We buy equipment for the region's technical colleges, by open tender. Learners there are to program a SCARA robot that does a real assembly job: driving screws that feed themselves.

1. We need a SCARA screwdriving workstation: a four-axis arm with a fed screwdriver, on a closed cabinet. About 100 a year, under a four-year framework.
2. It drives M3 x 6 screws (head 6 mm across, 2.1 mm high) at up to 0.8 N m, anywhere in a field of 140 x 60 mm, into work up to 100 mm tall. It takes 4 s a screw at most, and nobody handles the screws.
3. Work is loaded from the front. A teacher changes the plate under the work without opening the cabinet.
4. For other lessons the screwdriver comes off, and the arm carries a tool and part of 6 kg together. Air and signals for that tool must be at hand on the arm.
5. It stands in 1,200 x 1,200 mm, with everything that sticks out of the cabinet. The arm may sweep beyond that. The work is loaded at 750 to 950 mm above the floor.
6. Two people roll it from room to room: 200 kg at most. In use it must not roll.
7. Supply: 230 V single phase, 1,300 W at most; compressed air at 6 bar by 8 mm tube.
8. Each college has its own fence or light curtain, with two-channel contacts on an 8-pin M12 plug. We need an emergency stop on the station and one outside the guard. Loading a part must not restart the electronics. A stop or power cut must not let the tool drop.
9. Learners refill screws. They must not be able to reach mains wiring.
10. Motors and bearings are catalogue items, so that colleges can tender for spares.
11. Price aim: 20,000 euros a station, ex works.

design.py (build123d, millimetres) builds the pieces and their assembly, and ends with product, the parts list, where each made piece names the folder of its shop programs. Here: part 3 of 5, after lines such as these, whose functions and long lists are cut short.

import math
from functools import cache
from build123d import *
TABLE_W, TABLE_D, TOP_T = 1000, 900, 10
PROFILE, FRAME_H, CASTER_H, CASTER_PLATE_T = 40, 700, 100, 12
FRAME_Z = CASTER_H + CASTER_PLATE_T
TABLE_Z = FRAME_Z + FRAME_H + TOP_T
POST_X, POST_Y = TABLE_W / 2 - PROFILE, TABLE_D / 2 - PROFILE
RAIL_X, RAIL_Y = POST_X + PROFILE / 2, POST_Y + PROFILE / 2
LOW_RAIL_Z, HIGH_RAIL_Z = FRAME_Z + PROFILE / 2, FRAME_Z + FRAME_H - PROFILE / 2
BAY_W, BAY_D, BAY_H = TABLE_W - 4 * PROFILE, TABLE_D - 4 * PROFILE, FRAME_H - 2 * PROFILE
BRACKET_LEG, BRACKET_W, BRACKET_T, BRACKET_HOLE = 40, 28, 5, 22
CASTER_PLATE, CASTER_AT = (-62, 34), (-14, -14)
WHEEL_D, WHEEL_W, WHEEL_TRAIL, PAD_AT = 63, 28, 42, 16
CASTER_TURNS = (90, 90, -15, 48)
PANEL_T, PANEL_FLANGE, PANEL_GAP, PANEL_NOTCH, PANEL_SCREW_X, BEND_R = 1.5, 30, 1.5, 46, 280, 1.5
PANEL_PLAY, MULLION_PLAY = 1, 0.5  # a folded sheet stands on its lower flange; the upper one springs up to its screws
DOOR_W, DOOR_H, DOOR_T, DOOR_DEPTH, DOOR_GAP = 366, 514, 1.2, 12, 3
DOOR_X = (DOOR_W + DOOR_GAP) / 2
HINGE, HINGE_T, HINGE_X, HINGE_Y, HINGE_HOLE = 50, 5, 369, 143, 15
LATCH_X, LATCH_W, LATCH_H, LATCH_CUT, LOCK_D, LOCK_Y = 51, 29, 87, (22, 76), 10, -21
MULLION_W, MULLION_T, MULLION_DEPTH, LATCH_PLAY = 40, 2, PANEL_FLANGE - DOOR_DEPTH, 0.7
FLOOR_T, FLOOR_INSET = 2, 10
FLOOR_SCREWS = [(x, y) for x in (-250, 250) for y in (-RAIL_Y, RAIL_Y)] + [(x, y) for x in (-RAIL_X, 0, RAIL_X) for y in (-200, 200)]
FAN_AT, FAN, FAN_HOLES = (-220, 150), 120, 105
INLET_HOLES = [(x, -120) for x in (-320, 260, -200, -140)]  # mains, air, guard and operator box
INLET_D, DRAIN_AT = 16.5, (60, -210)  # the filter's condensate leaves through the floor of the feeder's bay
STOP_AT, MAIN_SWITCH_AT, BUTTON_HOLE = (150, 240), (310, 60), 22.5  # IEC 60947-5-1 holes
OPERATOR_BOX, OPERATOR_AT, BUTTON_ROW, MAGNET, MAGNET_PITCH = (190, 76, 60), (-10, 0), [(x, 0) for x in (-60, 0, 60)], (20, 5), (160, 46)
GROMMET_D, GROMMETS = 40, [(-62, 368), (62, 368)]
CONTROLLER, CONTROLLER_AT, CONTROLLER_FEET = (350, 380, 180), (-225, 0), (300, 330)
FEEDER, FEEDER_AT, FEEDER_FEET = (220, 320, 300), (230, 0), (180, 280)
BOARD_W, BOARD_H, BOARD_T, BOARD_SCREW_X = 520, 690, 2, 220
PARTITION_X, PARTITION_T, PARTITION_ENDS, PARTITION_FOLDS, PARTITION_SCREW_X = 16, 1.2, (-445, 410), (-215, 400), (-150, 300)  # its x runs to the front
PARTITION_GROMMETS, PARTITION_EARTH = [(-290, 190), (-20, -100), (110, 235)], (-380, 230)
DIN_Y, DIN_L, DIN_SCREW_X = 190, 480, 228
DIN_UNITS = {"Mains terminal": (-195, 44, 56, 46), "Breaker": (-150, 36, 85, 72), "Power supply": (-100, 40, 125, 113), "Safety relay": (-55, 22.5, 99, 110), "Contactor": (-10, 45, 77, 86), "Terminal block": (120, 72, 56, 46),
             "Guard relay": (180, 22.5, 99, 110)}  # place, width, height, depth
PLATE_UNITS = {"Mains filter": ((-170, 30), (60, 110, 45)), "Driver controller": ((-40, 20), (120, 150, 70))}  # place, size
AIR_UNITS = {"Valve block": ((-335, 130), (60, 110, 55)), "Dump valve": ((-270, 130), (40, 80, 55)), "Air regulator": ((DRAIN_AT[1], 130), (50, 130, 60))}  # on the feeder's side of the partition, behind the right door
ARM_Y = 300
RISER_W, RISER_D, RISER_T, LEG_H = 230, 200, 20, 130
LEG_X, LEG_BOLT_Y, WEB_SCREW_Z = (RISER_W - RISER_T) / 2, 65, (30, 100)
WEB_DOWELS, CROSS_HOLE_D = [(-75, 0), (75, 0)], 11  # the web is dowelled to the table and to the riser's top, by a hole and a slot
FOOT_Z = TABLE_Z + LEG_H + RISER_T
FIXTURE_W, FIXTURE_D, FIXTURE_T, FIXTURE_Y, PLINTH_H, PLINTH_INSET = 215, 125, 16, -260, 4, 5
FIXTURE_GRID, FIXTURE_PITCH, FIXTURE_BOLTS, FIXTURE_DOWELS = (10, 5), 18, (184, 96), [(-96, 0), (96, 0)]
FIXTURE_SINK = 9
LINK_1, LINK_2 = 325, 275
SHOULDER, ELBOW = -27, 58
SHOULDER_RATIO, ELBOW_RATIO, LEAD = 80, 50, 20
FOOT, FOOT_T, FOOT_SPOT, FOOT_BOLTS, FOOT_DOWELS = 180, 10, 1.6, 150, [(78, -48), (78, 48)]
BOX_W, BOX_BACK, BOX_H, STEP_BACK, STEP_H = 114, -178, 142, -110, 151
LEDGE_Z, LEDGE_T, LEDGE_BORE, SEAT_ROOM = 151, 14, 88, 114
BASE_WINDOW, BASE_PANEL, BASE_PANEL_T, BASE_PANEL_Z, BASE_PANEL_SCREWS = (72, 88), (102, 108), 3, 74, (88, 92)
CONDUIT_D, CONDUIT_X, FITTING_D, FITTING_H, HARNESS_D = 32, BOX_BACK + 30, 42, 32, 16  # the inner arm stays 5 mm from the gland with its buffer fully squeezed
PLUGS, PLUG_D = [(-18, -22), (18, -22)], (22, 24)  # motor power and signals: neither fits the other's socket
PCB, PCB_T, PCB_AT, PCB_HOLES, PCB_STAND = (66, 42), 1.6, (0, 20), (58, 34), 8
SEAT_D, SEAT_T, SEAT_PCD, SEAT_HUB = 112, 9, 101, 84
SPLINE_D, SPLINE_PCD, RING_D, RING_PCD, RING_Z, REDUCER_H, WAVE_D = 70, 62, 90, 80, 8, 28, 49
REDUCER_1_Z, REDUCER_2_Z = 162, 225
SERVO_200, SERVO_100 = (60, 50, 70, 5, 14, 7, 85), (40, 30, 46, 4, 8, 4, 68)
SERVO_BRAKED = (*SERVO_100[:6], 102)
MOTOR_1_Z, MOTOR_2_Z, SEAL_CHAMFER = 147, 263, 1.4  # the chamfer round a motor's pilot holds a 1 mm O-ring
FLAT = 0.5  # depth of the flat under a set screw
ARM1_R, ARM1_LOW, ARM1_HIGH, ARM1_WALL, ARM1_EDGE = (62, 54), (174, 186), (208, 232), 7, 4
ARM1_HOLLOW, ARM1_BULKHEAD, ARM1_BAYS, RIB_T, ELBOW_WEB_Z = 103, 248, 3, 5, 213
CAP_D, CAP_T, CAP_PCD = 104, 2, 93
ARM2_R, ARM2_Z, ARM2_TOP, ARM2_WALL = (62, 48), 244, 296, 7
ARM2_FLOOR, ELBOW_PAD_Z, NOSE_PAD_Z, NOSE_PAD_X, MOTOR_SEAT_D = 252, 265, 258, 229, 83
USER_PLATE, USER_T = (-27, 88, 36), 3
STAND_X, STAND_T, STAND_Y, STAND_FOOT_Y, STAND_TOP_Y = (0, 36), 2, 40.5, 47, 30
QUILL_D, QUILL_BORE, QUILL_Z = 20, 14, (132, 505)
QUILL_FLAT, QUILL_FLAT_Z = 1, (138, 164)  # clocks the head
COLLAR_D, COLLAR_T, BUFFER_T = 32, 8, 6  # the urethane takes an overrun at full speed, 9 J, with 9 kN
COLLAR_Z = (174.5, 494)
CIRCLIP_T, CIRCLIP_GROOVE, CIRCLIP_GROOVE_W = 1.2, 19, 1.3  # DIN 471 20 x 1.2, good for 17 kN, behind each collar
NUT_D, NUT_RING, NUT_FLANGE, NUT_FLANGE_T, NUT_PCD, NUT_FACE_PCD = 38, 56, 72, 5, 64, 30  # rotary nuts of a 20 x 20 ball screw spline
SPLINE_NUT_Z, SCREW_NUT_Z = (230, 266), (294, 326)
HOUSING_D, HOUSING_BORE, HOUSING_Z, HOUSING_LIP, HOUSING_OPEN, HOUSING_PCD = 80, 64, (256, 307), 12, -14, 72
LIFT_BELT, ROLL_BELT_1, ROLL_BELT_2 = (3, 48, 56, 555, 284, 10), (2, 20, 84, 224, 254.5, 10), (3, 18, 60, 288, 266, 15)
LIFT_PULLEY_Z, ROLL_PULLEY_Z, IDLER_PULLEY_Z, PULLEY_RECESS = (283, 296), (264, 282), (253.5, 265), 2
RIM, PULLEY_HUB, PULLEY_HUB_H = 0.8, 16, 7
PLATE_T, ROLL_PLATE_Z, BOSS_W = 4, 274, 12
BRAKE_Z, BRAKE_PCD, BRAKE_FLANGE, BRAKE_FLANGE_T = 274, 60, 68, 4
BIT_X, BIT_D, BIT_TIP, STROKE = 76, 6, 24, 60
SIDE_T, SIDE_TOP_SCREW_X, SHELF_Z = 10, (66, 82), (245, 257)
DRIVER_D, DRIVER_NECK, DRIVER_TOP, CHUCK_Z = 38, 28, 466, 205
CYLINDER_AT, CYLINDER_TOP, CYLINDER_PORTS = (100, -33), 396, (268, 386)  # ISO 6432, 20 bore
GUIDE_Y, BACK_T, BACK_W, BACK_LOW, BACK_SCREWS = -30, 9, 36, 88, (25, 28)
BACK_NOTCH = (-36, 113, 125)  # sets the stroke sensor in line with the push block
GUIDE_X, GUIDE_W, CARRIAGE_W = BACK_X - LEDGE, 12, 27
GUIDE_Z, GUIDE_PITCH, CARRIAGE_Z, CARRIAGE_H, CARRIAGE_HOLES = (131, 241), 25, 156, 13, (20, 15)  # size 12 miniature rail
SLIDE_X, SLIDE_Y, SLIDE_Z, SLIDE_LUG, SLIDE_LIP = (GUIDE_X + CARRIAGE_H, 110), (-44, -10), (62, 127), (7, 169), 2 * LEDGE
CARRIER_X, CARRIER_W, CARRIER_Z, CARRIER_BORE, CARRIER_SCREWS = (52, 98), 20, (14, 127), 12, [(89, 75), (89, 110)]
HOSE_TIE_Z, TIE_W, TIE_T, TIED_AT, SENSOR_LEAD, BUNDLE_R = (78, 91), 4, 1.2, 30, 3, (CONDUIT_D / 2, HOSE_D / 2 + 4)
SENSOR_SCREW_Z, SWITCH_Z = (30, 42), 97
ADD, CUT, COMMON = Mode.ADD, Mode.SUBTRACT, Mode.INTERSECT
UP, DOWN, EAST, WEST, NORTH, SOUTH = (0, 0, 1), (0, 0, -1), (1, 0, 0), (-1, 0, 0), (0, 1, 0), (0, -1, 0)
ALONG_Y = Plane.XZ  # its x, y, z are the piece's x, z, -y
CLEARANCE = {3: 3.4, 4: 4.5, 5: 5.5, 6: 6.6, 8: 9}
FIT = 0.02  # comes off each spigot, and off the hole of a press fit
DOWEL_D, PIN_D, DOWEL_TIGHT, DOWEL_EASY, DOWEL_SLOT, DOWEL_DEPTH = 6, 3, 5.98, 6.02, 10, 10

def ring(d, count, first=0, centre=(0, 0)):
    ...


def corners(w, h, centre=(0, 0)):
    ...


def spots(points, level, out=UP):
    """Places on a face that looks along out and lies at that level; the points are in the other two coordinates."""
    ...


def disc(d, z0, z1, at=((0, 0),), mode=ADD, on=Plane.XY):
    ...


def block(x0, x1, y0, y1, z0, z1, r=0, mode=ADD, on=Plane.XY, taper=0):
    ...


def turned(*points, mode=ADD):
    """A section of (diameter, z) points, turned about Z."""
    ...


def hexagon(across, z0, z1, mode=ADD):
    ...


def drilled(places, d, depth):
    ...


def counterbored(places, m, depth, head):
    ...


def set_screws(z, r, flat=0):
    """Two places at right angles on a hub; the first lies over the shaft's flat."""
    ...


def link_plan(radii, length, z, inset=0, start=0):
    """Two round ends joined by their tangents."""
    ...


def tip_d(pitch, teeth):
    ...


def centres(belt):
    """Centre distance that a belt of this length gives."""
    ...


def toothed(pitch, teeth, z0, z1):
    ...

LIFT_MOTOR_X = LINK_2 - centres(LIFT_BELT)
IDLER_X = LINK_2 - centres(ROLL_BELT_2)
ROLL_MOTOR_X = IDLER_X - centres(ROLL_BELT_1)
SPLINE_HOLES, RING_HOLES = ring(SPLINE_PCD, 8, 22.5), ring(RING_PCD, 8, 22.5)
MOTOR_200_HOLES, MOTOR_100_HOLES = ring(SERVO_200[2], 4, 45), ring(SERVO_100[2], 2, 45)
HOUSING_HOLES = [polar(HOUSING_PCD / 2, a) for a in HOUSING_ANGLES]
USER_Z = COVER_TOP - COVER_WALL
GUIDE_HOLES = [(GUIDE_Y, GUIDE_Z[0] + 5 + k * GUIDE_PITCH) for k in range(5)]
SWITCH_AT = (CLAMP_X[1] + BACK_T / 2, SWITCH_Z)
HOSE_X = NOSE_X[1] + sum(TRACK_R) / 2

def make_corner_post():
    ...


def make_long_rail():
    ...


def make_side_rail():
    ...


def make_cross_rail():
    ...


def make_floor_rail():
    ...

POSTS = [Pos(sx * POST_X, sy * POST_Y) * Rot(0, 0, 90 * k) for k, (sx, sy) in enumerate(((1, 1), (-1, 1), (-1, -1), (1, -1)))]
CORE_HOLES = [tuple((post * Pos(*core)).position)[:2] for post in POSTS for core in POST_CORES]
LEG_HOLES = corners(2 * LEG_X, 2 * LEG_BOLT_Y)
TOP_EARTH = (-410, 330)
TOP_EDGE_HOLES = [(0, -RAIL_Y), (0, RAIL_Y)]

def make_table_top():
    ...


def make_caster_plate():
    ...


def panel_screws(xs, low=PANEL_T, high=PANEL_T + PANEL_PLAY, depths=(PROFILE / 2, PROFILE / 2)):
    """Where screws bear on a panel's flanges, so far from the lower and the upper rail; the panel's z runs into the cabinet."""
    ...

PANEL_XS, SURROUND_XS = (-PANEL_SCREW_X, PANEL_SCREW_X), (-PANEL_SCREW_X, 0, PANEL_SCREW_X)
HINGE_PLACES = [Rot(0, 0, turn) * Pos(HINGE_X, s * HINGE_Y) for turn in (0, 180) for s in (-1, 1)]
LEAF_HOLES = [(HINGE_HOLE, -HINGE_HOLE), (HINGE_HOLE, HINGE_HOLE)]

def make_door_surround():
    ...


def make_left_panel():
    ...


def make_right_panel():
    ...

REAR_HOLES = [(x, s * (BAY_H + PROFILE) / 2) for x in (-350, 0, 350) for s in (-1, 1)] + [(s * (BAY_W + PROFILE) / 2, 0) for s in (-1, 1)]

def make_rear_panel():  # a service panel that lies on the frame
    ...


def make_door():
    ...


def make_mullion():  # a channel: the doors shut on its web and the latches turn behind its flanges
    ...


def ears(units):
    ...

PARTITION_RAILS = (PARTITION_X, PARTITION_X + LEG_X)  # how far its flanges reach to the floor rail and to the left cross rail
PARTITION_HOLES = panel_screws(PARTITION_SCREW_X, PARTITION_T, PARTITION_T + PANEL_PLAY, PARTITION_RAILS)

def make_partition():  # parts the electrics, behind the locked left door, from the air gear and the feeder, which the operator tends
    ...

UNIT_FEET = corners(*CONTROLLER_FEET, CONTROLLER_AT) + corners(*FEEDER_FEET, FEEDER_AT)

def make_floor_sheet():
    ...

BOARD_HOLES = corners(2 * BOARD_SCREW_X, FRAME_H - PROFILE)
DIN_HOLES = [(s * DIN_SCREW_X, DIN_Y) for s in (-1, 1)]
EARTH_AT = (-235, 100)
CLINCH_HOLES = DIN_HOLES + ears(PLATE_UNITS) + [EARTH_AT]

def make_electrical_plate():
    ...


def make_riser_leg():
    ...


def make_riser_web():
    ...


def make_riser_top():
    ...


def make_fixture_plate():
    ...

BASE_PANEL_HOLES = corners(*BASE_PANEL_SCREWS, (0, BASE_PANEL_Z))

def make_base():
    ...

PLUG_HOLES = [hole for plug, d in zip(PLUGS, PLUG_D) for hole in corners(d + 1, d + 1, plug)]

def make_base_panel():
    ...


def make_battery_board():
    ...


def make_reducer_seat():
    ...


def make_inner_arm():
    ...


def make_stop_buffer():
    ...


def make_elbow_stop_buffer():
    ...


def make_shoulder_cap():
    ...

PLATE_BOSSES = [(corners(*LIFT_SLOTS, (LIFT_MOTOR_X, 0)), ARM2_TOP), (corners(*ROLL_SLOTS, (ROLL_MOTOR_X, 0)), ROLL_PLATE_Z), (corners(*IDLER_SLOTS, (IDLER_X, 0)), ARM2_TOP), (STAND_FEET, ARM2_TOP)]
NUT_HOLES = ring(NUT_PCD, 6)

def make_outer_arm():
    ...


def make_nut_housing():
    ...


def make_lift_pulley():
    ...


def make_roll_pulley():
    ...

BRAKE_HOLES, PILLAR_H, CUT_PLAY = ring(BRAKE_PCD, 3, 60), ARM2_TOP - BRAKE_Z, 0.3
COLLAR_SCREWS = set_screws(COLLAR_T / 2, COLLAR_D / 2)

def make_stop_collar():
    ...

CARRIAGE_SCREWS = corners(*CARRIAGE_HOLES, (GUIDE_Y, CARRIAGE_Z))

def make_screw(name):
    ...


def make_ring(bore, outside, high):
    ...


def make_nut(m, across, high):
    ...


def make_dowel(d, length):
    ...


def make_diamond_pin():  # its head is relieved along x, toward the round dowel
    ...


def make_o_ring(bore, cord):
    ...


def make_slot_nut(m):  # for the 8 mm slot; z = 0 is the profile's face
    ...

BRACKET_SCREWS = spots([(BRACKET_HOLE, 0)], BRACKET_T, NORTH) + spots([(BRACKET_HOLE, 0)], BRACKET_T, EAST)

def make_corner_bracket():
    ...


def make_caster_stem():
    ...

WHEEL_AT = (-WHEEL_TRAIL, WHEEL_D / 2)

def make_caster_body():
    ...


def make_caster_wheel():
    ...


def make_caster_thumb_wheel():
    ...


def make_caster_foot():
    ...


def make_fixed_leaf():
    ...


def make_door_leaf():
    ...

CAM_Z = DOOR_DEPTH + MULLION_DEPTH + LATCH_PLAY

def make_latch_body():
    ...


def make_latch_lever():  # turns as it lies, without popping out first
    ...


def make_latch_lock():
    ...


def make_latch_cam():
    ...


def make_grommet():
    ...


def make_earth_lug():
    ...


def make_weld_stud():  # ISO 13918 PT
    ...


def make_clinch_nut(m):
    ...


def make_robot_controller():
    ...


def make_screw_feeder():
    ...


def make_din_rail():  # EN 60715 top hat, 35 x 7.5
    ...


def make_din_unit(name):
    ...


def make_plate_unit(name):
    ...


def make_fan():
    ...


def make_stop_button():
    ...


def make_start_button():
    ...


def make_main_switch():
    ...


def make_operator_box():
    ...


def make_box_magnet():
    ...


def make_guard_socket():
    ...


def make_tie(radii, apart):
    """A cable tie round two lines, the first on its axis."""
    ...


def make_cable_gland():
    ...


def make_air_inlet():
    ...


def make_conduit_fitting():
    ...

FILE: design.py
def make_base_plug(d):  # socket with its angled plug on
    with BuildPart() as plug:
        block(-d / 2 - 4, d / 2 + 4, -d / 2 - 4, d / 2 + 4, 0, 2, 3)
        disc(d, -14, 0)
        disc(d + 2, 2, 34)
        disc(16, 0, 26, [(0, 23)], on=ALONG_Y)
        disc(CLEARANCE[3], 0, 2, corners(d + 1, d + 1), CUT)
    return plug.part


def servo_case(servo, holes):
    """z = 0 is its flange; the shaft points up; the plugs of motor and encoder lie on its -x side."""
    square, pilot, pcd, m, shaft, t, length = servo
    h, relief = square / 2, 0.85 * m + 0.5
    with BuildPart() as case:
        block(-h, h, -h, h, -0.75 * length, 0, square / 12)
        for x, y in ring(pcd, 4, 45):
            block(x - math.copysign(relief, x), math.copysign(square, x), y - math.copysign(relief, y), math.copysign(square, y), -length, -t, relief - 0.1, CUT)
        disc(square - 4, -length, -0.75 * length)
        disc(pilot - FIT, 0, 3)
        for side in (-1, 1):
            block(-h - 10, -h, side * 2, side * 0.26 * square, -0.75 * length, -0.5 * length, 1)
        disc(CLEARANCE[m], -t, 0, holes, CUT)
        disc(h + 0.6, -0.65 * length - 0.05, -9.95, mode=CUT)
        disc(shaft + 0.04, -0.72 * length, 3, mode=CUT)
    return case.part


def servo_rotor(servo, reach):
    square, shaft, length = servo[0], servo[4], servo[6]
    with BuildPart() as rotor:
        turned((0, -0.7 * length), (shaft - 0.01, -0.7 * length), (shaft - 0.01, reach - 0.5), (shaft - 1, reach), (0, reach))
        disc(square / 2, -0.65 * length, -10)
        if shaft > 10:
            block(0, shaft / 2 + 2, -2.49, 2.49, 10, reach - 2)  # key
        else:
            block(-shaft, shaft, shaft / 2 - FLAT, shaft, 5, reach, mode=CUT)
    return rotor.part


@cache
def make_large_servo():
    return servo_case(SERVO_200, MOTOR_200_HOLES)


def make_small_servo():
    return servo_case(SERVO_100, MOTOR_100_HOLES)


def make_braked_servo():
    return servo_case(SERVO_BRAKED, MOTOR_100_HOLES)


@cache
def make_circular_spline():  # its O-ring lies inside the bolt circle
    d = SPLINE_D - FIT
    with BuildPart() as spline:
        turned((52, 0), (53, 0), (53, 0.78), (55.8, 0.78), (55.8, 0), (d - 1, 0), (d, 0.5), (d, 14), (75, 14), (75, 22), (d, 22), (d, 26), (52, 26))
        drilled(spots(SPLINE_HOLES, 0, DOWN), 4, 12)
    return spline.part


@cache
def make_flexspline():  # with the outer ring of the crossed roller bearing
    d, top = RING_D - FIT, REDUCER_H
    with BuildPart() as spline:
        turned((WAVE_D, 1), (51.9, 1), (51.9, 26.1), (70.1, 26.1), (70.1, 22.03), (75.04, 22.03), (75.04, 13.97), (70.1, 13.97), (70.1, RING_Z), (d, RING_Z), (d, top - 0.5), (d - 1, top),
               (57.6, top), (57.6, top - 1.15), (53.6, top - 1.15), (53.6, top), (WAVE_D, top))
        drilled(spots(RING_HOLES, top), 4, 13)
    return spline.part


WAVE_SCREW = spots([(0, 12)], 13, NORTH)


@cache
def make_wave_generator():
    with BuildPart() as wave:
        turned((14, 2), (WAVE_D - 0.05, 2), (WAVE_D - 0.05, 9), (26, 9), (26, 22), (14, 22))
        block(0, 9.3, -2.5, 2.5, 2, 22, mode=CUT)
        drilled(WAVE_SCREW, 4, 10)
    return wave.part


GROOVE_R, GROOVE_DEEP = 1.6, 0.9


def make_quill():
    low, high = QUILL_Z
    r, first, turns = QUILL_D / 2 + GROOVE_R - GROOVE_DEEP, 190, 15
    with BuildPart() as groove:
        with BuildLine() as path:
            Helix(LEAD, LEAD, r)
        with BuildSketch(Plane.XZ), Locations((r, 0)):
            Circle(GROOVE_R)
        sweep(path=path.line, is_frenet=True)
    with BuildPart() as quill:
        turned((QUILL_BORE, low), (QUILL_D - 1, low), (QUILL_D - FIT, low + 0.5), (QUILL_D - FIT, high - 0.5), (QUILL_D - 1, high), (QUILL_BORE, high))
        for k in range(turns):
            add(Pos(0, 0, first + k * LEAD) * Rot(0, 0, 20) * groove.part, mode=CUT)
        disc(2 * GROOVE_R, low, high, ring(2 * r - 0.4, 3, 60), CUT)
        block(QUILL_D / 2 - QUILL_FLAT, QUILL_D, -QUILL_D, QUILL_D, *QUILL_FLAT_Z, mode=CUT)
        for z in (COLLAR_Z[0] - CIRCLIP_GROOVE_W, COLLAR_Z[1] + COLLAR_T):
            turned((CIRCLIP_GROOVE, z), (COLLAR_D, z), (COLLAR_D, z + CIRCLIP_GROOVE_W), (CIRCLIP_GROOVE, z + CIRCLIP_GROOVE_W), mode=CUT)
    return quill.part


def make_circlip():
    with BuildPart() as clip:
        disc(23.2, 0, CIRCLIP_T, [(0, -0.5)])
        block(-4.5, 4.5, 8, 13.5, 0, CIRCLIP_T, 1.5)
        disc(CIRCLIP_GROOVE, 0, CIRCLIP_T, mode=CUT)
        block(-0.5, 0.5, 0, 14, 0, CIRCLIP_T, mode=CUT)
        disc(2, 0, CIRCLIP_T, [(-2.5, 11.4), (2.5, 11.4)], CUT)
    return clip.part


def rotary_nut(heights, race, face, out):
    with BuildPart() as nut:
        disc(NUT_D - FIT, *heights)
        disc(46, race, race + 8)
        disc(QUILL_D + 0.04, *heights, mode=CUT)
        if out == UP:  # the rows of spline balls
            disc(2 * GROOVE_R - 0.04, *heights, ring(QUILL_D + 2 * (GROOVE_R - GROOVE_DEEP) - 0.4, 3, 60))
        drilled(spots(ring(NUT_FACE_PCD, 6), face, out), 3, 8)
    return nut.part


def nut_bearing(z0, z1, race, flange_z):
    with BuildPart() as bearing:
        disc(NUT_RING - FIT, z0, z1)
        disc(NUT_FLANGE, flange_z, flange_z + NUT_FLANGE_T)
        disc(NUT_D + 0.4, z0, z1, mode=CUT)
        disc(46.04, race - 0.03, race + 8.03, mode=CUT)
        disc(CLEARANCE[4], flange_z, flange_z + NUT_FLANGE_T, NUT_HOLES, CUT)
    return bearing.part


def make_spline_nut():
    return rotary_nut(SPLINE_NUT_Z, ARM2_Z + 2, SPLINE_NUT_Z[1], UP)


def make_screw_nut():
    return rotary_nut(SCREW_NUT_Z, HOUSING_Z[1] - 2, SCREW_NUT_Z[0], DOWN)


def make_spline_nut_bearing():
    return nut_bearing(ARM2_Z - NUT_FLANGE_T, ARM2_Z + 15, ARM2_Z + 2, ARM2_Z - NUT_FLANGE_T)


def make_screw_nut_bearing():
    return nut_bearing(HOUSING_Z[1] - 8, HOUSING_Z[1] + 13, HOUSING_Z[1] - 2, HOUSING_Z[1])


def pulley_screws(belt, flat=0):
    return set_screws(belt[5] + 2 * RIM + 0.4 + PULLEY_HUB_H / 2, PULLEY_HUB / 2, flat)


def make_small_pulley(belt):  # flanged, with a hub
    face, tip = belt[5] + 0.4, tip_d(*belt[:2])
    with BuildPart() as pulley:
        toothed(*belt[:2], RIM, RIM + face)
        for z in (0, RIM + face):
            disc(tip + 4, z, z + RIM)
        disc(PULLEY_HUB, 2 * RIM + face, 2 * RIM + face + PULLEY_HUB_H)
        disc(8, 0, 40, mode=CUT)
        drilled(pulley_screws(belt), 4, 6)
    return pulley.part


def make_belt(belt):  # its back; the teeth are left out
    pitch, small, large, _, low, width = belt
    radii = (tip_d(pitch, small) / 2, tip_d(pitch, large) / 2)
    with BuildPart() as band:
        extrude(link_plan(radii, centres(belt), low, -0.4 * pitch), amount=width)
        extrude(link_plan(radii, centres(belt), low), amount=width, mode=CUT)
    return band.part


def make_brake():
    with BuildPart() as brake:
        turned((18, -20), (46, -20), (46, -BRAKE_FLANGE_T), (BRAKE_FLANGE - FIT, -BRAKE_FLANGE_T), (BRAKE_FLANGE - FIT, 0), (18, 0), (18, -9.95), (38.2, -9.95), (38.2, -12.05), (18, -12.05))
        disc(CLEARANCE[4], -BRAKE_FLANGE_T, 0, BRAKE_HOLES, CUT)
    return brake.part


def make_brake_disc():
    with BuildPart() as lining:
        disc(38, -12, -10)
        block(-6.02, 6.02, -6.02, 6.02, -12, -10, mode=CUT)
    return lining.part


HUB_SCREW_Z = -2
HUB_SCREWS = set_screws(HUB_SCREW_Z, 8)


def make_brake_hub():
    with BuildPart() as hub:
        block(-6, 6, -6, 6, -14, -5.5)
        disc(16, -5.5, 1.5)
        disc(8, -14, 1.5, mode=CUT)
        drilled(HUB_SCREWS, 4, 6)
    return hub.part


def make_driver():
    with BuildPart() as case:
        turned((10.05, 240), (DRIVER_NECK - FIT, 240), (DRIVER_NECK - FIT, SHELF_Z[1]), (32, SHELF_Z[1]), (32, 270), (36, 274), (36, 308), (33, 310), (34, 394), (DRIVER_D, 400), (DRIVER_D, DRIVER_TOP - 8), (DRIVER_D - 4, DRIVER_TOP - 2),
               (DRIVER_D - 12, DRIVER_TOP), (13, DRIVER_TOP), (13, DRIVER_TOP + 6), (0, DRIVER_TOP + 6), (0, 380.05), (24.4, 380.05), (24.4, 299.95), (10.05, 299.95))
        disc(3, 318, 388, ring(35.6, 10, 9), CUT)  # grip flutes
    return case.part


def make_driver_spindle():  # its chuck is spring cushioned
    with BuildPart() as spindle:
        turned((0, CHUCK_Z), (13, CHUCK_Z), (15, CHUCK_Z + 2), (15, 238), (10, 238), (10, 300), (24, 300), (24, 380), (0, 380))
        hexagon(6.35, CHUCK_Z, CHUCK_Z + 20, CUT)  # ISO 1173 F 6.3
    return spindle.part

def make_bit():
    with BuildPart() as bit:
        turned((0, BIT_TIP), (1, BIT_TIP), (4, BIT_TIP + 2.5), (4, BIT_TIP + 7), (BIT_D, BIT_TIP + 12), (BIT_D, CHUCK_Z - 8), (0, CHUCK_Z - 8))
        hexagon(6.33, CHUCK_Z - 8, CHUCK_Z + 20)
        for x, y in corners(4.8, 4.8):
            block(x - 2, x + 2, y - 2, y + 2, BIT_TIP, BIT_TIP + 4, mode=CUT)
    return bit.part


PISTON_Z, PISTON_H, JOINT_TOP, ROD_END, ROD_THREAD = 279, 14, 152, 142, 20
PORTS, PORT_D, PORT_PITCH = spots([(0, z) for z in CYLINDER_PORTS], -12, WEST), 9.73, 0.907  # G1/8


def make_cylinder():
    top = PISTON_Z + PISTON_H + STROKE
    with BuildPart() as barrel:
        turned((8.05, 241), (22, 241), (22, SHELF_Z[1]), (27, SHELF_Z[1]), (27, 277), (23, 279), (23, CYLINDER_TOP - 22), (27, CYLINDER_TOP - 20), (27, CYLINDER_TOP - 1), (25, CYLINDER_TOP), (0, CYLINDER_TOP), (0, top), (20, top), (20, PISTON_Z), (8.05, PISTON_Z))
        block(-20, -12, -20, 20, SHELF_Z[1], CYLINDER_TOP, mode=CUT)
        drilled(PORTS, PORT_D, 7)
    return barrel.part


def make_piston_rod():
    with BuildPart() as rod:
        turned((0, ROD_END), (8, ROD_END), (8, PISTON_Z), (19.95, PISTON_Z), (19.95, PISTON_Z + PISTON_H), (0, PISTON_Z + PISTON_H))
    return rod.part


def make_floating_joint():
    high = JOINT_TOP - SLIDE_Z[1]
    with BuildPart() as joint:
        turned((0, -11), (8, -11), (8, 0), (18, 0), (18, high - 9), (14, high - 7), (14, high), (8, high), (8, high - 11), (0, high - 11))
        for side in (-1, 1):  # flats for a 12 mm spanner
            block(-9, 9, side * 6, side * 9, high - 6, high, mode=CUT)
    return joint.part


def make_flow_control():
    with BuildPart() as valve:
        turned((0, -5.5), (PORT_D, -5.5), (PORT_D, 0), (14, 0), (14, 14), (4, 14), (4, 18), (8, 18), (8, 22), (0, 22))
        disc(9, -20, 0, [(0, 7)], on=ALONG_Y)
    return valve.part


def make_guide_rail():
    with BuildPart() as guide:
        block(GUIDE_X, GUIDE_X + 8, GUIDE_Y - GUIDE_W / 2, GUIDE_Y + GUIDE_W / 2, *GUIDE_Z)
        disc(2.4, *GUIDE_Z, [(GUIDE_X + 5.5, GUIDE_Y + s * 6) for s in (-1, 1)], CUT)
        counterbored(spots(GUIDE_HOLES, GUIDE_X + 8, EAST), 3, 8, 3.5)
    return guide.part


def make_carriage():
    z = (CARRIAGE_Z - 17.35, CARRIAGE_Z + 17.35)
    with BuildPart() as carriage:
        block(GUIDE_X + 3, SLIDE_X[0], GUIDE_Y - CARRIAGE_W / 2, GUIDE_Y + CARRIAGE_W / 2, *z)
        block(GUIDE_X, GUIDE_X + 8.3, GUIDE_Y - 6.03, GUIDE_Y + 6.03, *z, mode=CUT)
        disc(2.36, *z, [(GUIDE_X + 5.5, GUIDE_Y + s * 6) for s in (-1, 1)])
        drilled(spots(CARRIAGE_SCREWS, SLIDE_X[0], EAST), 3, 4.5)
    return carriage.part


def make_work_sensor():  # looks down beside the nose
    with BuildPart() as sensor:
        block(CARRIER_X[0] - 10, CARRIER_X[0], -7, 7, 10, 48, 1.5)
        disc(6, -8, 10, [(CARRIER_X[0] - 5, 0)])
        drilled(spots([(0, z) for z in SENSOR_SCREW_Z], CARRIER_X[0] - 10, WEST), CLEARANCE[3], 10)
    return sensor.part


def make_stroke_sensor():  # looks along x at the push block, which leaves it as the bit reaches the screws' way in
    x, y = SWITCH_AT[0], BACK_NOTCH[0]
    with BuildPart() as sensor:
        block(x - 6, x + 6, y - 7, y, SWITCH_Z - 8, SWITCH_Z + 8, 1)
        drilled(spots([(x, SWITCH_Z)], y - 7, SOUTH), CLEARANCE[3], 7)
    return sensor.part


# ================================================================ where things stand
HERE, OVER = Location(), Rot(180, 0, 0)
BAY_Z = FRAME_Z + FRAME_H / 2
FRONT, REAR, LEFT, RIGHT = (Plane(origin=origin, x_dir=along, z_dir=inward).location for origin, along, inward in (
    ((0, -TABLE_D / 2, BAY_Z), WEST, NORTH), ((0, TABLE_D / 2, BAY_Z), EAST, SOUTH), ((-TABLE_W / 2, 0, BAY_Z), NORTH, EAST), ((TABLE_W / 2, 0, BAY_Z), SOUTH, WEST)))
REAR_SKIN, BOARD = REAR * Pos(0, 0, -PANEL_T), LEFT * Pos(0, 0, PROFILE)
ON_BOARD = BOARD * Pos(0, 0, BOARD_T)
PARTITION = RIGHT * Pos(0, 0, TABLE_W / 2 - PARTITION_X)
AIR_WALL = PARTITION * Rot(0, 180, 0)
OPERATOR = REAR_SKIN * spots([OPERATOR_AT], -MAGNET[1], DOWN)[0]
RISER, FIXTURE = Pos(0, ARM_Y, TABLE_Z), Pos(0, FIXTURE_Y, TABLE_Z)
BASE = Pos(0, ARM_Y, FOOT_Z) * Rot(0, 0, -90)
ARM1 = BASE * Rot(0, 0, SHOULDER)
ELBOW_AXIS = ARM1 * Pos(LINK_1, 0)
ARM2 = ELBOW_AXIS * Rot(0, 0, ELBOW)
QUILL = ARM2 * Pos(LINK_2, 0)
HEAD = QUILL * Rot(0, 0, 90 - SHOULDER - ELBOW)
SPLINE = HEAD * Rot(0, 0, 90)  # the quill and its spline nut, with the flat toward the clamp's set screw
BACK = BASE * Plane(origin=(BOX_BACK - BASE_PANEL_T, 0, BASE_PANEL_Z), x_dir=NORTH, z_dir=EAST).location
LIFT, ROLL, IDLER = (ARM2 * Pos(x, 0) for x in (LIFT_MOTOR_X, ROLL_MOTOR_X, IDLER_X))
USER = ARM2 * Pos(0, 0, USER_Z)
DRIVER, CYLINDER = HEAD * Pos(BIT_X, 0), HEAD * Pos(*CYLINDER_AT)
SHAFT_DOWN = Rot(0, 0, 90) * OVER
CASTERS = [post * Pos(*CASTER_AT) for post in POSTS]
SWIVELS = [Pos(caster.position) * Rot(0, 0, turn) for caster, turn in zip(CASTERS, CASTER_TURNS)]
DOORS = {"left door": FRONT, "right door": FRONT * Rot(0, 0, 180)}
LONG_RAILS = [Pos(0, s * RAIL_Y, z) for z in (LOW_RAIL_Z, HIGH_RAIL_Z) for s in (-1, 1)]
SIDE_RAILS = [Pos(s * RAIL_X, 0, z) * Rot(0, 0, 90) for z in (LOW_RAIL_Z, HIGH_RAIL_Z) for s in (-1, 1)]
CROSS_RAILS = [Pos(s * LEG_X, 0, HIGH_RAIL_Z) * Rot(0, 0, 90) for s in (-1, 1)]
FLOOR_RAIL = Pos(0, 0, LOW_RAIL_Z) * Rot(0, 0, 90)
QUARTERS = {(-1, -1): 0, (1, -1): 90, (1, 1): 180, (-1, 1): 270}
BRACKETS = [side * Pos(sx * bay / 2, sy * BAY_H / 2, PROFILE / 2) * Rot(0, 0, turn) for side, bay in ((FRONT, BAY_W), (REAR, BAY_W), (LEFT, BAY_D), (RIGHT, BAY_D)) for (sx, sy), turn in QUARTERS.items()]
BRACKETS += [Pos(-sx * (LEG_X + PROFILE / 2), sy * POST_Y, HIGH_RAIL_Z) * Rot(0, 0, turn) for (sx, sy), turn in QUARTERS.items()]
BRACKETS += [Pos(-s * PROFILE / 2, s * POST_Y, LOW_RAIL_Z) * Rot(0, 0, QUARTERS[s, s]) for s in (-1, 1)]


def within(frame, places):
    return [frame * place for place in places]


def moved(places, z):
    return [place * Pos(0, 0, z) for place in places]


FRAME_SCREWS = [bracket * screw for bracket in BRACKETS for screw in BRACKET_SCREWS]
PANEL_SCREWS = [side * screw for side in (FRONT, LEFT, RIGHT) for screw in panel_screws(PANEL_XS)]
REAR_SCREWS = [REAR_SKIN * spot * Rot(0, 0, 0 if y else 90) for spot, (_, y) in zip(spots(REAR_HOLES, 0, DOWN), REAR_HOLES)]
MULLION_SCREWS = within(FRONT, panel_screws((0,), PANEL_T + MULLION_T, PANEL_T + PANEL_PLAY + MULLION_T + MULLION_PLAY))
FLOOR_PLACES = [spot * Rot(0, 0, 0 if abs(y) == RAIL_Y else 90) for spot, (_, y) in zip(spots(FLOOR_SCREWS, FRAME_Z - FLOOR_T, DOWN), FLOOR_SCREWS)]
BOARD_SCREWS = within(BOARD, spots(BOARD_HOLES, BOARD_T))
SMALL_NUTS = [side * nut for side, xs in ((FRONT, SURROUND_XS), (LEFT, PANEL_XS), (RIGHT, PANEL_XS)) for nut in panel_screws(xs, 0, 0)] + within(PARTITION, panel_screws(PARTITION_SCREW_X, 0, 0, PARTITION_RAILS))
SMALL_NUTS += moved(REAR_SCREWS, -PANEL_T) + moved(FLOOR_PLACES, -FLOOR_T) + moved(BOARD_SCREWS, -BOARD_T)
HINGES = within(FRONT, HINGE_PLACES)
FIXED_HINGE_SCREWS = [hinge * spot for hinge in HINGES for spot in spots(LEAF_HOLES, -HINGE_T, DOWN)]
DOOR_HINGE_SCREWS = [hinge * spot for hinge in HINGES for spot in spots([(-x, y) for x, y in LEAF_HOLES], -HINGE_T, DOWN)]
LATCHES = [door * Pos(LATCH_X, 0) for door in DOORS.values()]
LEVERS = [FRONT * Pos(s * LATCH_X, 0) for s in (1, -1)]
LATCH_BODIES = ["left latch", "right latch"]
BUTTONS = [RIGHT * spots([STOP_AT], 0, DOWN)[0], LEFT * spots([MAIN_SWITCH_AT], 0, DOWN)[0]]
OUTER_BUTTONS = within(OPERATOR, spots(BUTTON_ROW, OPERATOR_BOX[2]))
INLETS = within(REAR_SKIN, spots(INLET_HOLES, 0, DOWN))
DRAIN = spots([DRAIN_AT], FRAME_Z - FLOOR_T, DOWN)[0]
WAYS = spots(GROMMETS, TABLE_Z) + within(PARTITION, spots(PARTITION_GROMMETS, 0, DOWN))
LEG_BOLTS = spots([(x, y + ARM_Y) for x, y in LEG_HOLES], HIGH_RAIL_Z - PROFILE / 2, DOWN)
LEGS = [RISER * Rot(0, 0, turn) * Pos(LEG_X, 0) for turn in (0, 180)]
PLATE_SPOTS = [ARM2 * spot for points, top in PLATE_BOSSES[:3] for spot in spots(points, top + PLATE_T)]
FITTINGS = [BASE * Pos(CONDUIT_X, 0, BOX_H), USER]
LIFT_PINION = LIFT * Pos(0, 0, LIFT_BELT[4] + LIFT_BELT[5] + RIM + 0.2) * OVER
ROLL_PINION, IDLER_PINION = ROLL * Pos(0, 0, ROLL_BELT_1[4] - RIM - 0.2), IDLER * Pos(0, 0, IDLER_PULLEY_Z[1])
BRAKE = LIFT * Pos(0, 0, BRAKE_Z)
REDUCERS = [BASE * Pos(0, 0, REDUCER_1_Z), ELBOW_AXIS * Pos(0, 0, REDUCER_2_Z)]
FLEXSPLINES = [ARM1 * Pos(0, 0, REDUCER_1_Z), ARM2 * Pos(0, 0, REDUCER_2_Z)]
COLLARS = [HEAD * Pos(0, 0, z) for z in COLLAR_Z]  # their screws miss the spline grooves
NUT_PULLEYS = [SPLINE * Pos(0, 0, ROLL_PULLEY_Z[0]), QUILL * Pos(0, 0, LIFT_PULLEY_Z[1]) * OVER]
JAWS = [DRIVER, DRIVER * Rot(0, 0, 180)]
PLUG_PLACES = [BACK * Pos(*at) * Rot(0, 180, 0) for at in PLUGS]
FOOT_PINS = [BASE * spot * Rot(0, 0, 90) for spot in spots(FOOT_DOWELS, -8)]  # a round and a diamond pin
DOWELS = within(FIXTURE, spots(FIXTURE_DOWELS, -8)) + within(RISER, spots(WEB_DOWELS, -8) + spots(WEB_DOWELS, LEG_H - 8)) + FOOT_PINS[:1]
STANDS = ARM2 * Pos(sum(STAND_X) / 2, 0, ARM2_TOP)
# the conduit's arch from the base to the elbow, and the feed hose beside it, on its far side
ARCH = Pos(0, 0, FOOT_Z)
CONDUIT_WAY = [(20, 442, 348), (28, 392, 473), (6, 326, 522), (-56, 195, 550), (-118, 78, 516)]
HOSE_WAY = [(21, 471, 355), (25, 414, 493), (-9, 342, 542), (-83, 209, 552), (-134, 96, 499)]


def tie_place(k):
    at, across = Vector(CONDUIT_WAY[k]), (Vector(HOSE_WAY[k]) - Vector(CONDUIT_WAY[k])).normalized()
    ends = [Vector((ARCH.inverse() * gland * Pos(0, 0, FITTING_H)).position) for gland in FITTINGS]
    line = [ends[0], *map(Vector, CONDUIT_WAY), ends[1]]
    along = (line[k + 2] - at).normalized() + (at - line[k]).normalized()
    return ARCH * Plane(at, across, along - across * along.dot(across)).location


HOSE_TIES = [HEAD * Pos(HOSE_X, 0, z) * Rot(0, 0, 90) for z in HOSE_TIE_Z]
# earth points, each with its lug along -y: weld studs on the doors and panels, screws on the electrical plate, the table top, the partition and the frame
UPWARD = Rot(0, 0, 180)
STUDS = {"Door-1": FRONT * Pos(335, 0, DOOR_T), "Door-2": FRONT * Pos(-335, 0, DOOR_T), "Left panel-1": LEFT * Pos(300, 200, PANEL_T), "Right panel-1": RIGHT * Pos(-300, 200, PANEL_T),
         "Rear panel-1": REAR_SKIN * Pos(-340, 200, PANEL_T), "Base panel-1": BACK * Pos(0, PLUGS[0][1], BASE_PANEL_T) * UPWARD}
STUD_PLACES = [at * UPWARD for at in (*STUDS.values(), FRONT * Pos(395, 0, PANEL_T), FRONT * Pos(-395, 0, PANEL_T))]
STUD_SHEETS, STUD_BODIES = [*STUDS, "Door surround-1", "Door surround-1"], [*DOORS] + ["frame"] * 6
EARTH_PLACES = [ON_BOARD * Pos(*EARTH_AT) * UPWARD, spots([TOP_EARTH], TABLE_Z - TOP_T, DOWN)[0] * UPWARD, PARTITION * Pos(*PARTITION_EARTH, PARTITION_T) * UPWARD]
FRAME_EARTH = BOARD * Pos(320, (FRAME_H - PROFILE) / 2)
LUG_PLACES, LUG_BODIES = moved(STUD_PLACES, 1) + EARTH_PLACES + moved([FRAME_EARTH], 1), STUD_BODIES + ["frame"] * 4
PLACED, BODIES, STANDARD = {}, {"frame": []}, {}


def put(name, piece, places, on="frame"):
    """Copies of a piece. on: the body that carries them, or a list of bodies that share them in turn."""
    places, bodies = places if isinstance(places, list) else [places], on if isinstance(on, list) else [on]
    for k, place in enumerate(places):
        PLACED.setdefault(name, []).append(place)
        BODIES.setdefault(bodies[k * len(bodies) // len(places)], []).append(f"{name}-{len(PLACED[name])}")
    return [place * piece for place in places]


def screws(name, size, places, on="frame"):
    STANDARD[name] = {"bought": size}
    return put(name, make_screw(size), places, on)


if __name__ == "__main__":
    OUTER, BOTH_DOORS, SWIVELLING, ROLLING = "outer arm", list(DOORS), [f"caster {k}" for k in (1, 2, 3, 4)], [f"wheel {k}" for k in (1, 2, 3, 4)]
    assembly = Compound(children=[
        *put("Corner post", make_corner_post(), [Pos(0, 0, FRAME_Z) * post for post in POSTS]),  # Corner post
        *put("Long rail", make_long_rail(), LONG_RAILS),  # Long rail
        *put("Side rail", make_side_rail(), SIDE_RAILS),  # Side rail
        *put("Cross rail", make_cross_rail(), CROSS_RAILS),  # Cross rail
        *put("Floor rail", make_floor_rail(), FLOOR_RAIL),  # Floor rail
        *put("Corner bracket", make_corner_bracket(), BRACKETS),  # Corner bracket
        *screws("Frame screw", "ISO4762 M8x16", FRAME_SCREWS),  # Frame screw
        *put("Slot nut M8", make_slot_nut(8), moved(FRAME_SCREWS, -BRACKET_T) + spots(TOP_EDGE_HOLES, TABLE_Z - TOP_T)),  # Slot nut M8
        *put("Slot nut M5", make_slot_nut(5), SMALL_NUTS),  # Slot nut M5
        *put("Slot nut M4", make_slot_nut(4), FRAME_EARTH),  # Slot nut M4
        *put("Table top", make_table_top(), Pos(0, 0, TABLE_Z - TOP_T)),  # Table top
        *screws("Top screw", "ISO10642 M8x25", spots(CORE_HOLES, TABLE_Z)),  # Top screw
        *screws("Top edge screw", "ISO10642 M8x20", spots(TOP_EDGE_HOLES, TABLE_Z)),  # Top edge screw
        *put("Grommet", make_grommet(), WAYS),  # Grommet
        *put("Caster plate", make_caster_plate(), [Pos(0, 0, CASTER_H) * post for post in POSTS]),  # Caster plate
        *screws("Caster plate screw", "ISO10642 M8x25", spots(CORE_HOLES, CASTER_H, DOWN)),  # Caster plate screw
        *put("Caster stem", make_caster_stem(), CASTERS),  # Caster stem
        *put("Caster body", make_caster_body(), SWIVELS, SWIVELLING),  # Caster body
        *put("Caster thumb wheel", make_caster_thumb_wheel(), [at * Pos(PAD_AT - 4, 0) for at in SWIVELS], SWIVELLING),  # Caster thumb wheel
        *put("Caster foot", make_caster_foot(), [at * Pos(PAD_AT - 4, 0) for at in SWIVELS], SWIVELLING),  # Caster foot
        *put("Caster wheel", make_caster_wheel(), [at * spots([WHEEL_AT], 0, NORTH)[0] for at in SWIVELS], ROLLING),  # Caster wheel
        *put("Floor sheet", make_floor_sheet(), Pos(0, 0, FRAME_Z - FLOOR_T)),  # Floor sheet
        *screws("Floor screw", "ISO4762 M5x10", FLOOR_PLACES),  # Floor screw
        *put("Door surround", make_door_surround(), FRONT),  # Door surround
        *put("Rear panel", make_rear_panel(), REAR_SKIN),  # Rear panel
        *screws("Rear panel screw", "ISO7380 M5x10", REAR_SCREWS),  # Rear panel screw
        *put("Left panel", make_left_panel(), LEFT),  # Left panel
        *put("Right panel", make_right_panel(), RIGHT),  # Right panel
        *screws("Panel screw", "ISO4762 M5x10", PANEL_SCREWS),  # Panel screw
        *put("Mullion", make_mullion(), FRONT * Pos(0, -(PANEL_PLAY + MULLION_PLAY) / 2, DOOR_DEPTH)),  # Mullion
        *screws("Mullion screw", "ISO4762 M5x12", MULLION_SCREWS),  # Mullion screw
        *put("Partition", make_partition(), PARTITION),  # Partition
        *screws("Partition screw", "ISO4762 M5x10", within(PARTITION, PARTITION_HOLES)),  # Partition screw
        *put("Door", make_door(), [door * Pos(DOOR_X, 0) for door in DOORS.values()], BOTH_DOORS),  # Door
        *put("Fixed hinge leaf", make_fixed_leaf(), HINGES),  # Fixed hinge leaf
        *put("Door hinge leaf", make_door_leaf(), HINGES, BOTH_DOORS),  # Door hinge leaf
        *screws("Hinge screw with thread lock", "ISO10642 M5x12", FIXED_HINGE_SCREWS),  # Hinge screw with thread lock
        *put("Hinge nut", make_nut(5, 8, 4.7), [at * Pos(0, 0, -HINGE_T - PANEL_T) * OVER for at in FIXED_HINGE_SCREWS]),  # Hinge nut
        *screws("Door screw with thread lock", "ISO10642 M5x12", DOOR_HINGE_SCREWS, BOTH_DOORS),  # Door screw with thread lock
        *put("Door nut", make_nut(5, 8, 4.7), [at * Pos(0, 0, -HINGE_T - DOOR_T) * OVER for at in DOOR_HINGE_SCREWS], BOTH_DOORS),  # Door nut
        *put("Latch body", make_latch_body(), LATCHES, BOTH_DOORS),  # Latch body
        *put("Latch nut", make_nut(20, 27, 4), moved(LATCHES, DOOR_T), BOTH_DOORS),  # Latch nut
        *put("Latch lever", make_latch_lever(), LEVERS, LATCH_BODIES),  # Latch lever
        *put("Latch lock", make_latch_lock(), LEVERS, LATCH_BODIES),  # Latch lock
        *put("Latch cam", make_latch_cam(), LATCHES, LATCH_BODIES),  # Latch cam
        *screws("Cam screw with thread lock", "ISO7380 M4x8", moved(LATCHES, CAM_Z + 3), LATCH_BODIES),  # Cam screw with thread lock
        *put("Robot controller", make_robot_controller(), Pos(*CONTROLLER_AT, FRAME_Z)),  # Robot controller
        *put("Screw feeder", make_screw_feeder(), Pos(*FEEDER_AT, FRAME_Z)),  # Screw feeder
        *screws("Unit screw with thread lock", "ISO4762 M5x10", spots(UNIT_FEET, FRAME_Z - FLOOR_T, DOWN)),  # Unit screw with thread lock
        *put("Electrical plate", make_electrical_plate(), BOARD),  # Electrical plate
        *screws("Electrical plate screw", "ISO4762 M5x10", BOARD_SCREWS),  # Electrical plate screw
        *put("DIN rail", make_din_rail(), ON_BOARD * Pos(0, DIN_Y)),  # DIN rail
        *screws("DIN rail screw", "ISO7380 M4x6", within(ON_BOARD, spots(DIN_HOLES, 1))),  # DIN rail screw
        *put("Mains terminal", make_din_unit("Mains terminal"), ON_BOARD * Pos(DIN_UNITS["Mains terminal"][0], DIN_Y)),  # Mains terminal
        *put("Breaker", make_din_unit("Breaker"), ON_BOARD * Pos(DIN_UNITS["Breaker"][0], DIN_Y)),  # Breaker
        *put("Power supply", make_din_unit("Power supply"), ON_BOARD * Pos(DIN_UNITS["Power supply"][0], DIN_Y)),  # Power supply
        *put("Safety relay", make_din_unit("Safety relay"), ON_BOARD * Pos(DIN_UNITS["Safety relay"][0], DIN_Y)),  # Safety relay
        *put("Guard relay", make_din_unit("Guard relay"), ON_BOARD * Pos(DIN_UNITS["Guard relay"][0], DIN_Y)),  # Guard relay
        *put("Contactor", make_din_unit("Contactor"), [ON_BOARD * Pos(DIN_UNITS["Contactor"][0] + k * 50, DIN_Y) for k in (0, 1)]),  # Contactor
        *put("Terminal block", make_din_unit("Terminal block"), ON_BOARD * Pos(DIN_UNITS["Terminal block"][0], DIN_Y)),  # Terminal block
        *put("Mains filter", make_plate_unit("Mains filter"), ON_BOARD * Pos(*PLATE_UNITS["Mains filter"][0])),  # Mains filter
        *put("Driver controller", make_plate_unit("Driver controller"), ON_BOARD * Pos(*PLATE_UNITS["Driver controller"][0])),  # Driver controller
        *put("Valve block", make_plate_unit("Valve block"), AIR_WALL * Pos(*AIR_UNITS["Valve block"][0])),  # Valve block
        *put("Dump valve", make_plate_unit("Dump valve"), AIR_WALL * Pos(*AIR_UNITS["Dump valve"][0])),  # Dump valve
        *put("Air regulator", make_plate_unit("Air regulator"), AIR_WALL * Pos(*AIR_UNITS["Air regulator"][0])),  # Air regulator
        *screws("Device screw", "ISO7380 M4x6", within(ON_BOARD, spots(ears(PLATE_UNITS), 2)) + within(AIR_WALL, spots(ears(AIR_UNITS), 2))),  # Device screw
        *put("Clinch nut M4", make_clinch_nut(4), within(PARTITION, spots([PARTITION_EARTH], 0, DOWN)) + within(BOARD, spots(CLINCH_HOLES, 0, DOWN)) + within(AIR_WALL, spots(ears(AIR_UNITS), -PARTITION_T, DOWN))),  # Clinch nut M4
        *put("Earth stud", make_weld_stud(), STUD_PLACES, STUD_BODIES),  # Earth stud
        *put("Earth lock washer", make_ring(4.3, 8, 0.5), LUG_PLACES[:-1], LUG_BODIES[:-1]),  # Earth lock washer
        *put("Frame earth washer", make_ring(4.3, 16, 1.5), FRAME_EARTH),  # Frame earth washer
        *put("Earth lug", make_earth_lug(), moved(LUG_PLACES, 0.5), LUG_BODIES),  # Earth lug
        *put("Earth nut", make_nut(4, 7, 3.2), moved(STUD_PLACES, 2.3), STUD_BODIES),  # Earth nut
        *screws("Earth screw", "ISO7380 M4x6", moved(EARTH_PLACES, 1.3)),  # Earth screw
        *screws("Frame earth screw", "ISO7380 M4x10", moved(LUG_PLACES[-1:], 1.3)),  # Frame earth screw
        *put("Fan", make_fan(), REAR_SKIN * Pos(*FAN_AT, PANEL_T)),  # Fan
        *screws("Fan screw", "ISO7380 M4x10", within(REAR_SKIN, spots(corners(FAN_HOLES, FAN_HOLES, FAN_AT), 0, DOWN))),  # Fan screw
        *put("Stop button", make_stop_button(), BUTTONS[0]),  # Stop button
        *put("Main switch", make_main_switch(), BUTTONS[1]),  # Main switch
        *put("Button nut", make_ring(22, 29, 6), moved(BUTTONS, -PANEL_T - 6)),  # Button nut
        *put("Operator box", make_operator_box(), OPERATOR),  # Operator box
        *put("Box magnet", make_box_magnet(), within(OPERATOR, spots(corners(*MAGNET_PITCH), 0, DOWN))),  # Box magnet
        *put("Outer stop button", make_stop_button(), OUTER_BUTTONS[0]),  # Outer stop button
        *put("Start button", make_start_button(), OUTER_BUTTONS[1]),  # Start button
        *put("Reset button", make_start_button(), OUTER_BUTTONS[2]),  # Reset button
        *put("Cable gland", make_cable_gland(), [INLETS[0], INLETS[3]]),  # Cable gland
        *put("Air inlet", make_air_inlet(), INLETS[1]),  # Air inlet
        *put("Guard socket", make_guard_socket(), INLETS[2]),  # Guard socket
        *put("Drain outlet", make_air_inlet(), DRAIN),  # Drain outlet
        *put("Inlet nut", make_nut(16, 20, 4), moved(INLETS, -PANEL_T - 4) + moved([DRAIN], -FLOOR_T - 4)),  # Inlet nut
        *put("Riser leg", make_riser_leg(), LEGS),  # Riser leg
        *put("Riser web", make_riser_web(), RISER),  # Riser web
        *put("Riser top", make_riser_top(), RISER * Pos(0, 0, LEG_H)),  # Riser top
        *screws("Web screw", "ISO4762 M6x25", [leg * spot for leg in LEGS for spot in spots([(0, z) for z in WEB_SCREW_Z], RISER_T / 2 - 7, EAST)]),  # Web screw
        *screws("Riser top screw", "ISO4762 M8x25", within(RISER, spots(LEG_HOLES, LEG_H + RISER_T - 9))),  # Riser top screw
        *put("Riser washer", make_ring(9, 28, 3), LEG_BOLTS),  # Riser washer
        *screws("Riser bolt", "ISO4762 M8x70", moved(LEG_BOLTS, 3)),  # Riser bolt
        *put("Fixture plate", make_fixture_plate(), FIXTURE),  # Fixture plate
        *put("Dowel", make_dowel(DOWEL_D, 16), DOWELS),  # Dowel
        *put("Diamond pin", make_diamond_pin(), FOOT_PINS[1]),  # Diamond pin
        *screws("Fixture screw", "ISO4762 M6x16", within(FIXTURE, spots(corners(*FIXTURE_BOLTS), FIXTURE_T - FIXTURE_SINK))),  # Fixture screw
        *put("Base", make_base(), BASE),  # Base
        *put("Foot washer", make_ring(8.4, 16, 1.6), within(BASE, spots(corners(FOOT_BOLTS, FOOT_BOLTS), FOOT_T - FOOT_SPOT))),  # Foot washer
        *screws("Foot bolt", "ISO4762 M8x25", within(BASE, spots(corners(FOOT_BOLTS, FOOT_BOLTS), FOOT_T))),  # Foot bolt
        *put("Base panel", make_base_panel(), BACK),  # Base panel
        *screws("Base panel screw", "ISO7380 M4x10", within(BASE, spots(BASE_PANEL_HOLES, BOX_BACK - BASE_PANEL_T, WEST))),  # Base panel screw
        *put("Base plug", make_base_plug(PLUG_D[0]), PLUG_PLACES[0]),  # Base plug
        *put("Signal plug", make_base_plug(PLUG_D[1]), PLUG_PLACES[1]),  # Signal plug
        *screws("Plug screw", "ISO7380 M3x6", within(BACK, spots(PLUG_HOLES, -2, DOWN))),  # Plug screw
        *put("Standoff", make_ring(3, 4.2, PCB_STAND), within(BACK, spots(corners(*PCB_HOLES, PCB_AT), 0))),  # Standoff
        *put("Battery board", make_battery_board(), BACK * Pos(*PCB_AT, PCB_STAND)),  # Battery board
        *screws("Board screw", "ISO7380 M3x6", within(BACK, spots(corners(*PCB_HOLES, PCB_AT), PCB_STAND + PCB_T))),  # Board screw
        *put("Conduit fitting", make_conduit_fitting(), FITTINGS, ["frame", OUTER]),  # Conduit fitting
        *put("Conduit nut", make_ring(CONDUIT_D, 37, 5), [FITTINGS[0] * Pos(0, 0, -13), FITTINGS[1] * Pos(0, 0, -USER_T - 5)], ["frame", OUTER]),  # Conduit nut
        *put("Conduit tie", make_ring(CONDUIT_D, CONDUIT_D + 2 * TIE_T, TIE_W), tie_place(1), "inner arm"),  # Conduit tie
        *put("Harness tie", make_tie(BUNDLE_R, TIED_AT), [tie_place(k) for k in (0, 2, 4)], ["frame", "inner arm", "inner arm"]),  # Harness tie
        *put("Stop buffer", make_stop_buffer(), BASE * Pos(0, 0, STEP_H) * Rot(0, 0, 180)),  # Stop buffer
        *put("Elbow stop buffer", make_elbow_stop_buffer(), ELBOW_AXIS * Pos(0, 0, ARM1_HIGH[1]) * Rot(0, 0, 180), "inner arm"),  # Elbow stop buffer
        *put("Reducer seat", make_reducer_seat(), BASE),  # Reducer seat
        *screws("Seat screw", "ISO4762 M5x20", within(BASE, spots(ring(SEAT_PCD, 6, 30), LEDGE_Z + SEAT_T))),  # Seat screw
        *put("Shoulder motor", make_large_servo(), BASE * Pos(0, 0, MOTOR_1_Z)),  # Shoulder motor
        *put("Shoulder motor rotor", servo_rotor(SERVO_200, 30), BASE * Pos(0, 0, MOTOR_1_Z), "shoulder rotor"),  # Shoulder motor rotor

        *screws("Shoulder motor screw with thread lock", "ISO4762 M5x16", within(BASE, spots(MOTOR_200_HOLES, MOTOR_1_Z - SERVO_200[5], DOWN))),  # Shoulder motor screw with thread lock
        *put("Shoulder circular spline", make_circular_spline(), REDUCERS[0]),  # Shoulder circular spline
        *put("Shoulder flexspline", make_flexspline(), FLEXSPLINES[0], "inner arm"),  # Shoulder flexspline
        *put("Shoulder wave generator", make_wave_generator(), REDUCERS[0], "shoulder rotor"),  # Shoulder wave generator
        *put("Elbow circular spline", make_circular_spline(), REDUCERS[1], "inner arm"),  # Elbow circular spline
        *put("Elbow flexspline", make_flexspline(), FLEXSPLINES[1], OUTER),  # Elbow flexspline
        *put("Elbow wave generator", make_wave_generator(), FLEXSPLINES[1], "elbow rotor"),  # Elbow wave generator
        *screws("Wave generator screw with thread lock", "ISO4026 M4x6", [REDUCERS[0] * WAVE_SCREW[0], FLEXSPLINES[1] * WAVE_SCREW[0]], ["shoulder rotor", "elbow rotor"]),  # Wave generator screw with thread lock
        *put("Spline O-ring", make_o_ring(53, 1), moved(REDUCERS, 0.28), ["frame", "inner arm"]),  # Spline O-ring
        *put("Motor O-ring", make_o_ring(SERVO_200[1], 1), [BASE * Pos(0, 0, MOTOR_1_Z + 0.4), ARM2 * Pos(0, 0, MOTOR_2_Z - 0.4)], ["frame", OUTER]),  # Motor O-ring
        *put("Flexspline O-ring", make_o_ring(54, 1.5), moved(FLEXSPLINES, REDUCER_H - 0.4), ["inner arm", OUTER]),  # Flexspline O-ring
        *screws("Shoulder spline screw with thread lock", "ISO4762 M4x20", within(BASE, spots(SPLINE_HOLES, MOTOR_1_Z + 4.5, DOWN))),  # Shoulder spline screw with thread lock
        *put("Inner arm", make_inner_arm(), ARM1, "inner arm"),  # Inner arm
        *screws("Shoulder ring screw with thread lock", "ISO4762 M4x20", within(ARM1, spots(RING_HOLES, ARM1_HIGH[0] - CAP_T - 4.5)), "inner arm"),  # Shoulder ring screw with thread lock
        *put("Shoulder cap", make_shoulder_cap(), ARM1 * Pos(0, 0, ARM1_HIGH[0] - CAP_T), "inner arm"),  # Shoulder cap
        *screws("Cap screw", "ISO7380 M3x6", within(ARM1, spots(ring(CAP_PCD, 4), ARM1_HIGH[0])), "inner arm"),  # Cap screw
        *screws("Elbow spline screw with thread lock", "ISO4762 M4x20", within(ELBOW_AXIS, spots(SPLINE_HOLES, ELBOW_WEB_Z + 1.5, DOWN)), "inner arm"),  # Elbow spline screw with thread lock
        *put("Outer arm", make_outer_arm(), ARM2, OUTER),  # Outer arm
        *screws("Elbow ring screw with thread lock", "ISO4762 M4x16", within(ARM2, spots(RING_HOLES, ELBOW_PAD_Z - 6.5)), OUTER),  # Elbow ring screw with thread lock
        *put("Elbow motor", make_large_servo(), ARM2 * Pos(0, 0, MOTOR_2_Z) * OVER, OUTER),  # Elbow motor
        *put("Elbow motor rotor", servo_rotor(SERVO_200, 30), ARM2 * Pos(0, 0, MOTOR_2_Z) * OVER, "elbow rotor"),  # Elbow motor rotor
        *screws("Elbow motor screw with thread lock", "ISO4762 M5x16", within(ARM2, spots(MOTOR_200_HOLES, MOTOR_2_Z + SERVO_200[5])), OUTER),  # Elbow motor screw with thread lock
        *put("Nut housing", make_nut_housing(), QUILL, OUTER),  # Nut housing
        *screws("Housing screw", "ISO4762 M4x16", within(QUILL, spots(HOUSING_HOLES, ARM2_Z + 4.5, DOWN)), OUTER),  # Housing screw
        *put("Spline nut bearing", make_spline_nut_bearing(), QUILL, OUTER),  # Spline nut bearing
        *put("Spline nut", make_spline_nut(), SPLINE, "spline nut"),  # Spline nut
        *screws("Spline bearing screw", "ISO4762 M4x12", within(QUILL, spots(NUT_HOLES, ARM2_Z - NUT_FLANGE_T, DOWN)), OUTER),  # Spline bearing screw
        *put("Screw nut bearing", make_screw_nut_bearing(), QUILL, OUTER),  # Screw nut bearing
        *put("Screw nut", make_screw_nut(), QUILL, "screw nut"),  # Screw nut
        *screws("Screw bearing screw", "ISO4762 M4x12", within(QUILL, spots(NUT_HOLES, HOUSING_Z[1] + NUT_FLANGE_T)), OUTER),  # Screw bearing screw
        *put("Roll pulley", make_roll_pulley(), NUT_PULLEYS[0], "spline nut"),  # Roll pulley
        *put("Lift pulley", make_lift_pulley(), NUT_PULLEYS[1], "screw nut"),  # Lift pulley
        *screws("Pulley screw with thread lock", "ISO4762 M3x12", [at * spot for at in NUT_PULLEYS for spot in spots(ring(NUT_FACE_PCD, 6), PULLEY_RECESS + 6)], ["spline nut", "screw nut"]),  # Pulley screw with thread lock
        *put("Quill", make_quill(), SPLINE, "quill"),  # Quill
        *put("Stop collar", make_stop_collar(), COLLARS, "quill"),  # Stop collar
        *screws("Collar screw with thread lock", "ISO4026 M4x6", [at * spot for at in COLLARS for spot in COLLAR_SCREWS], "quill"),  # Collar screw with thread lock
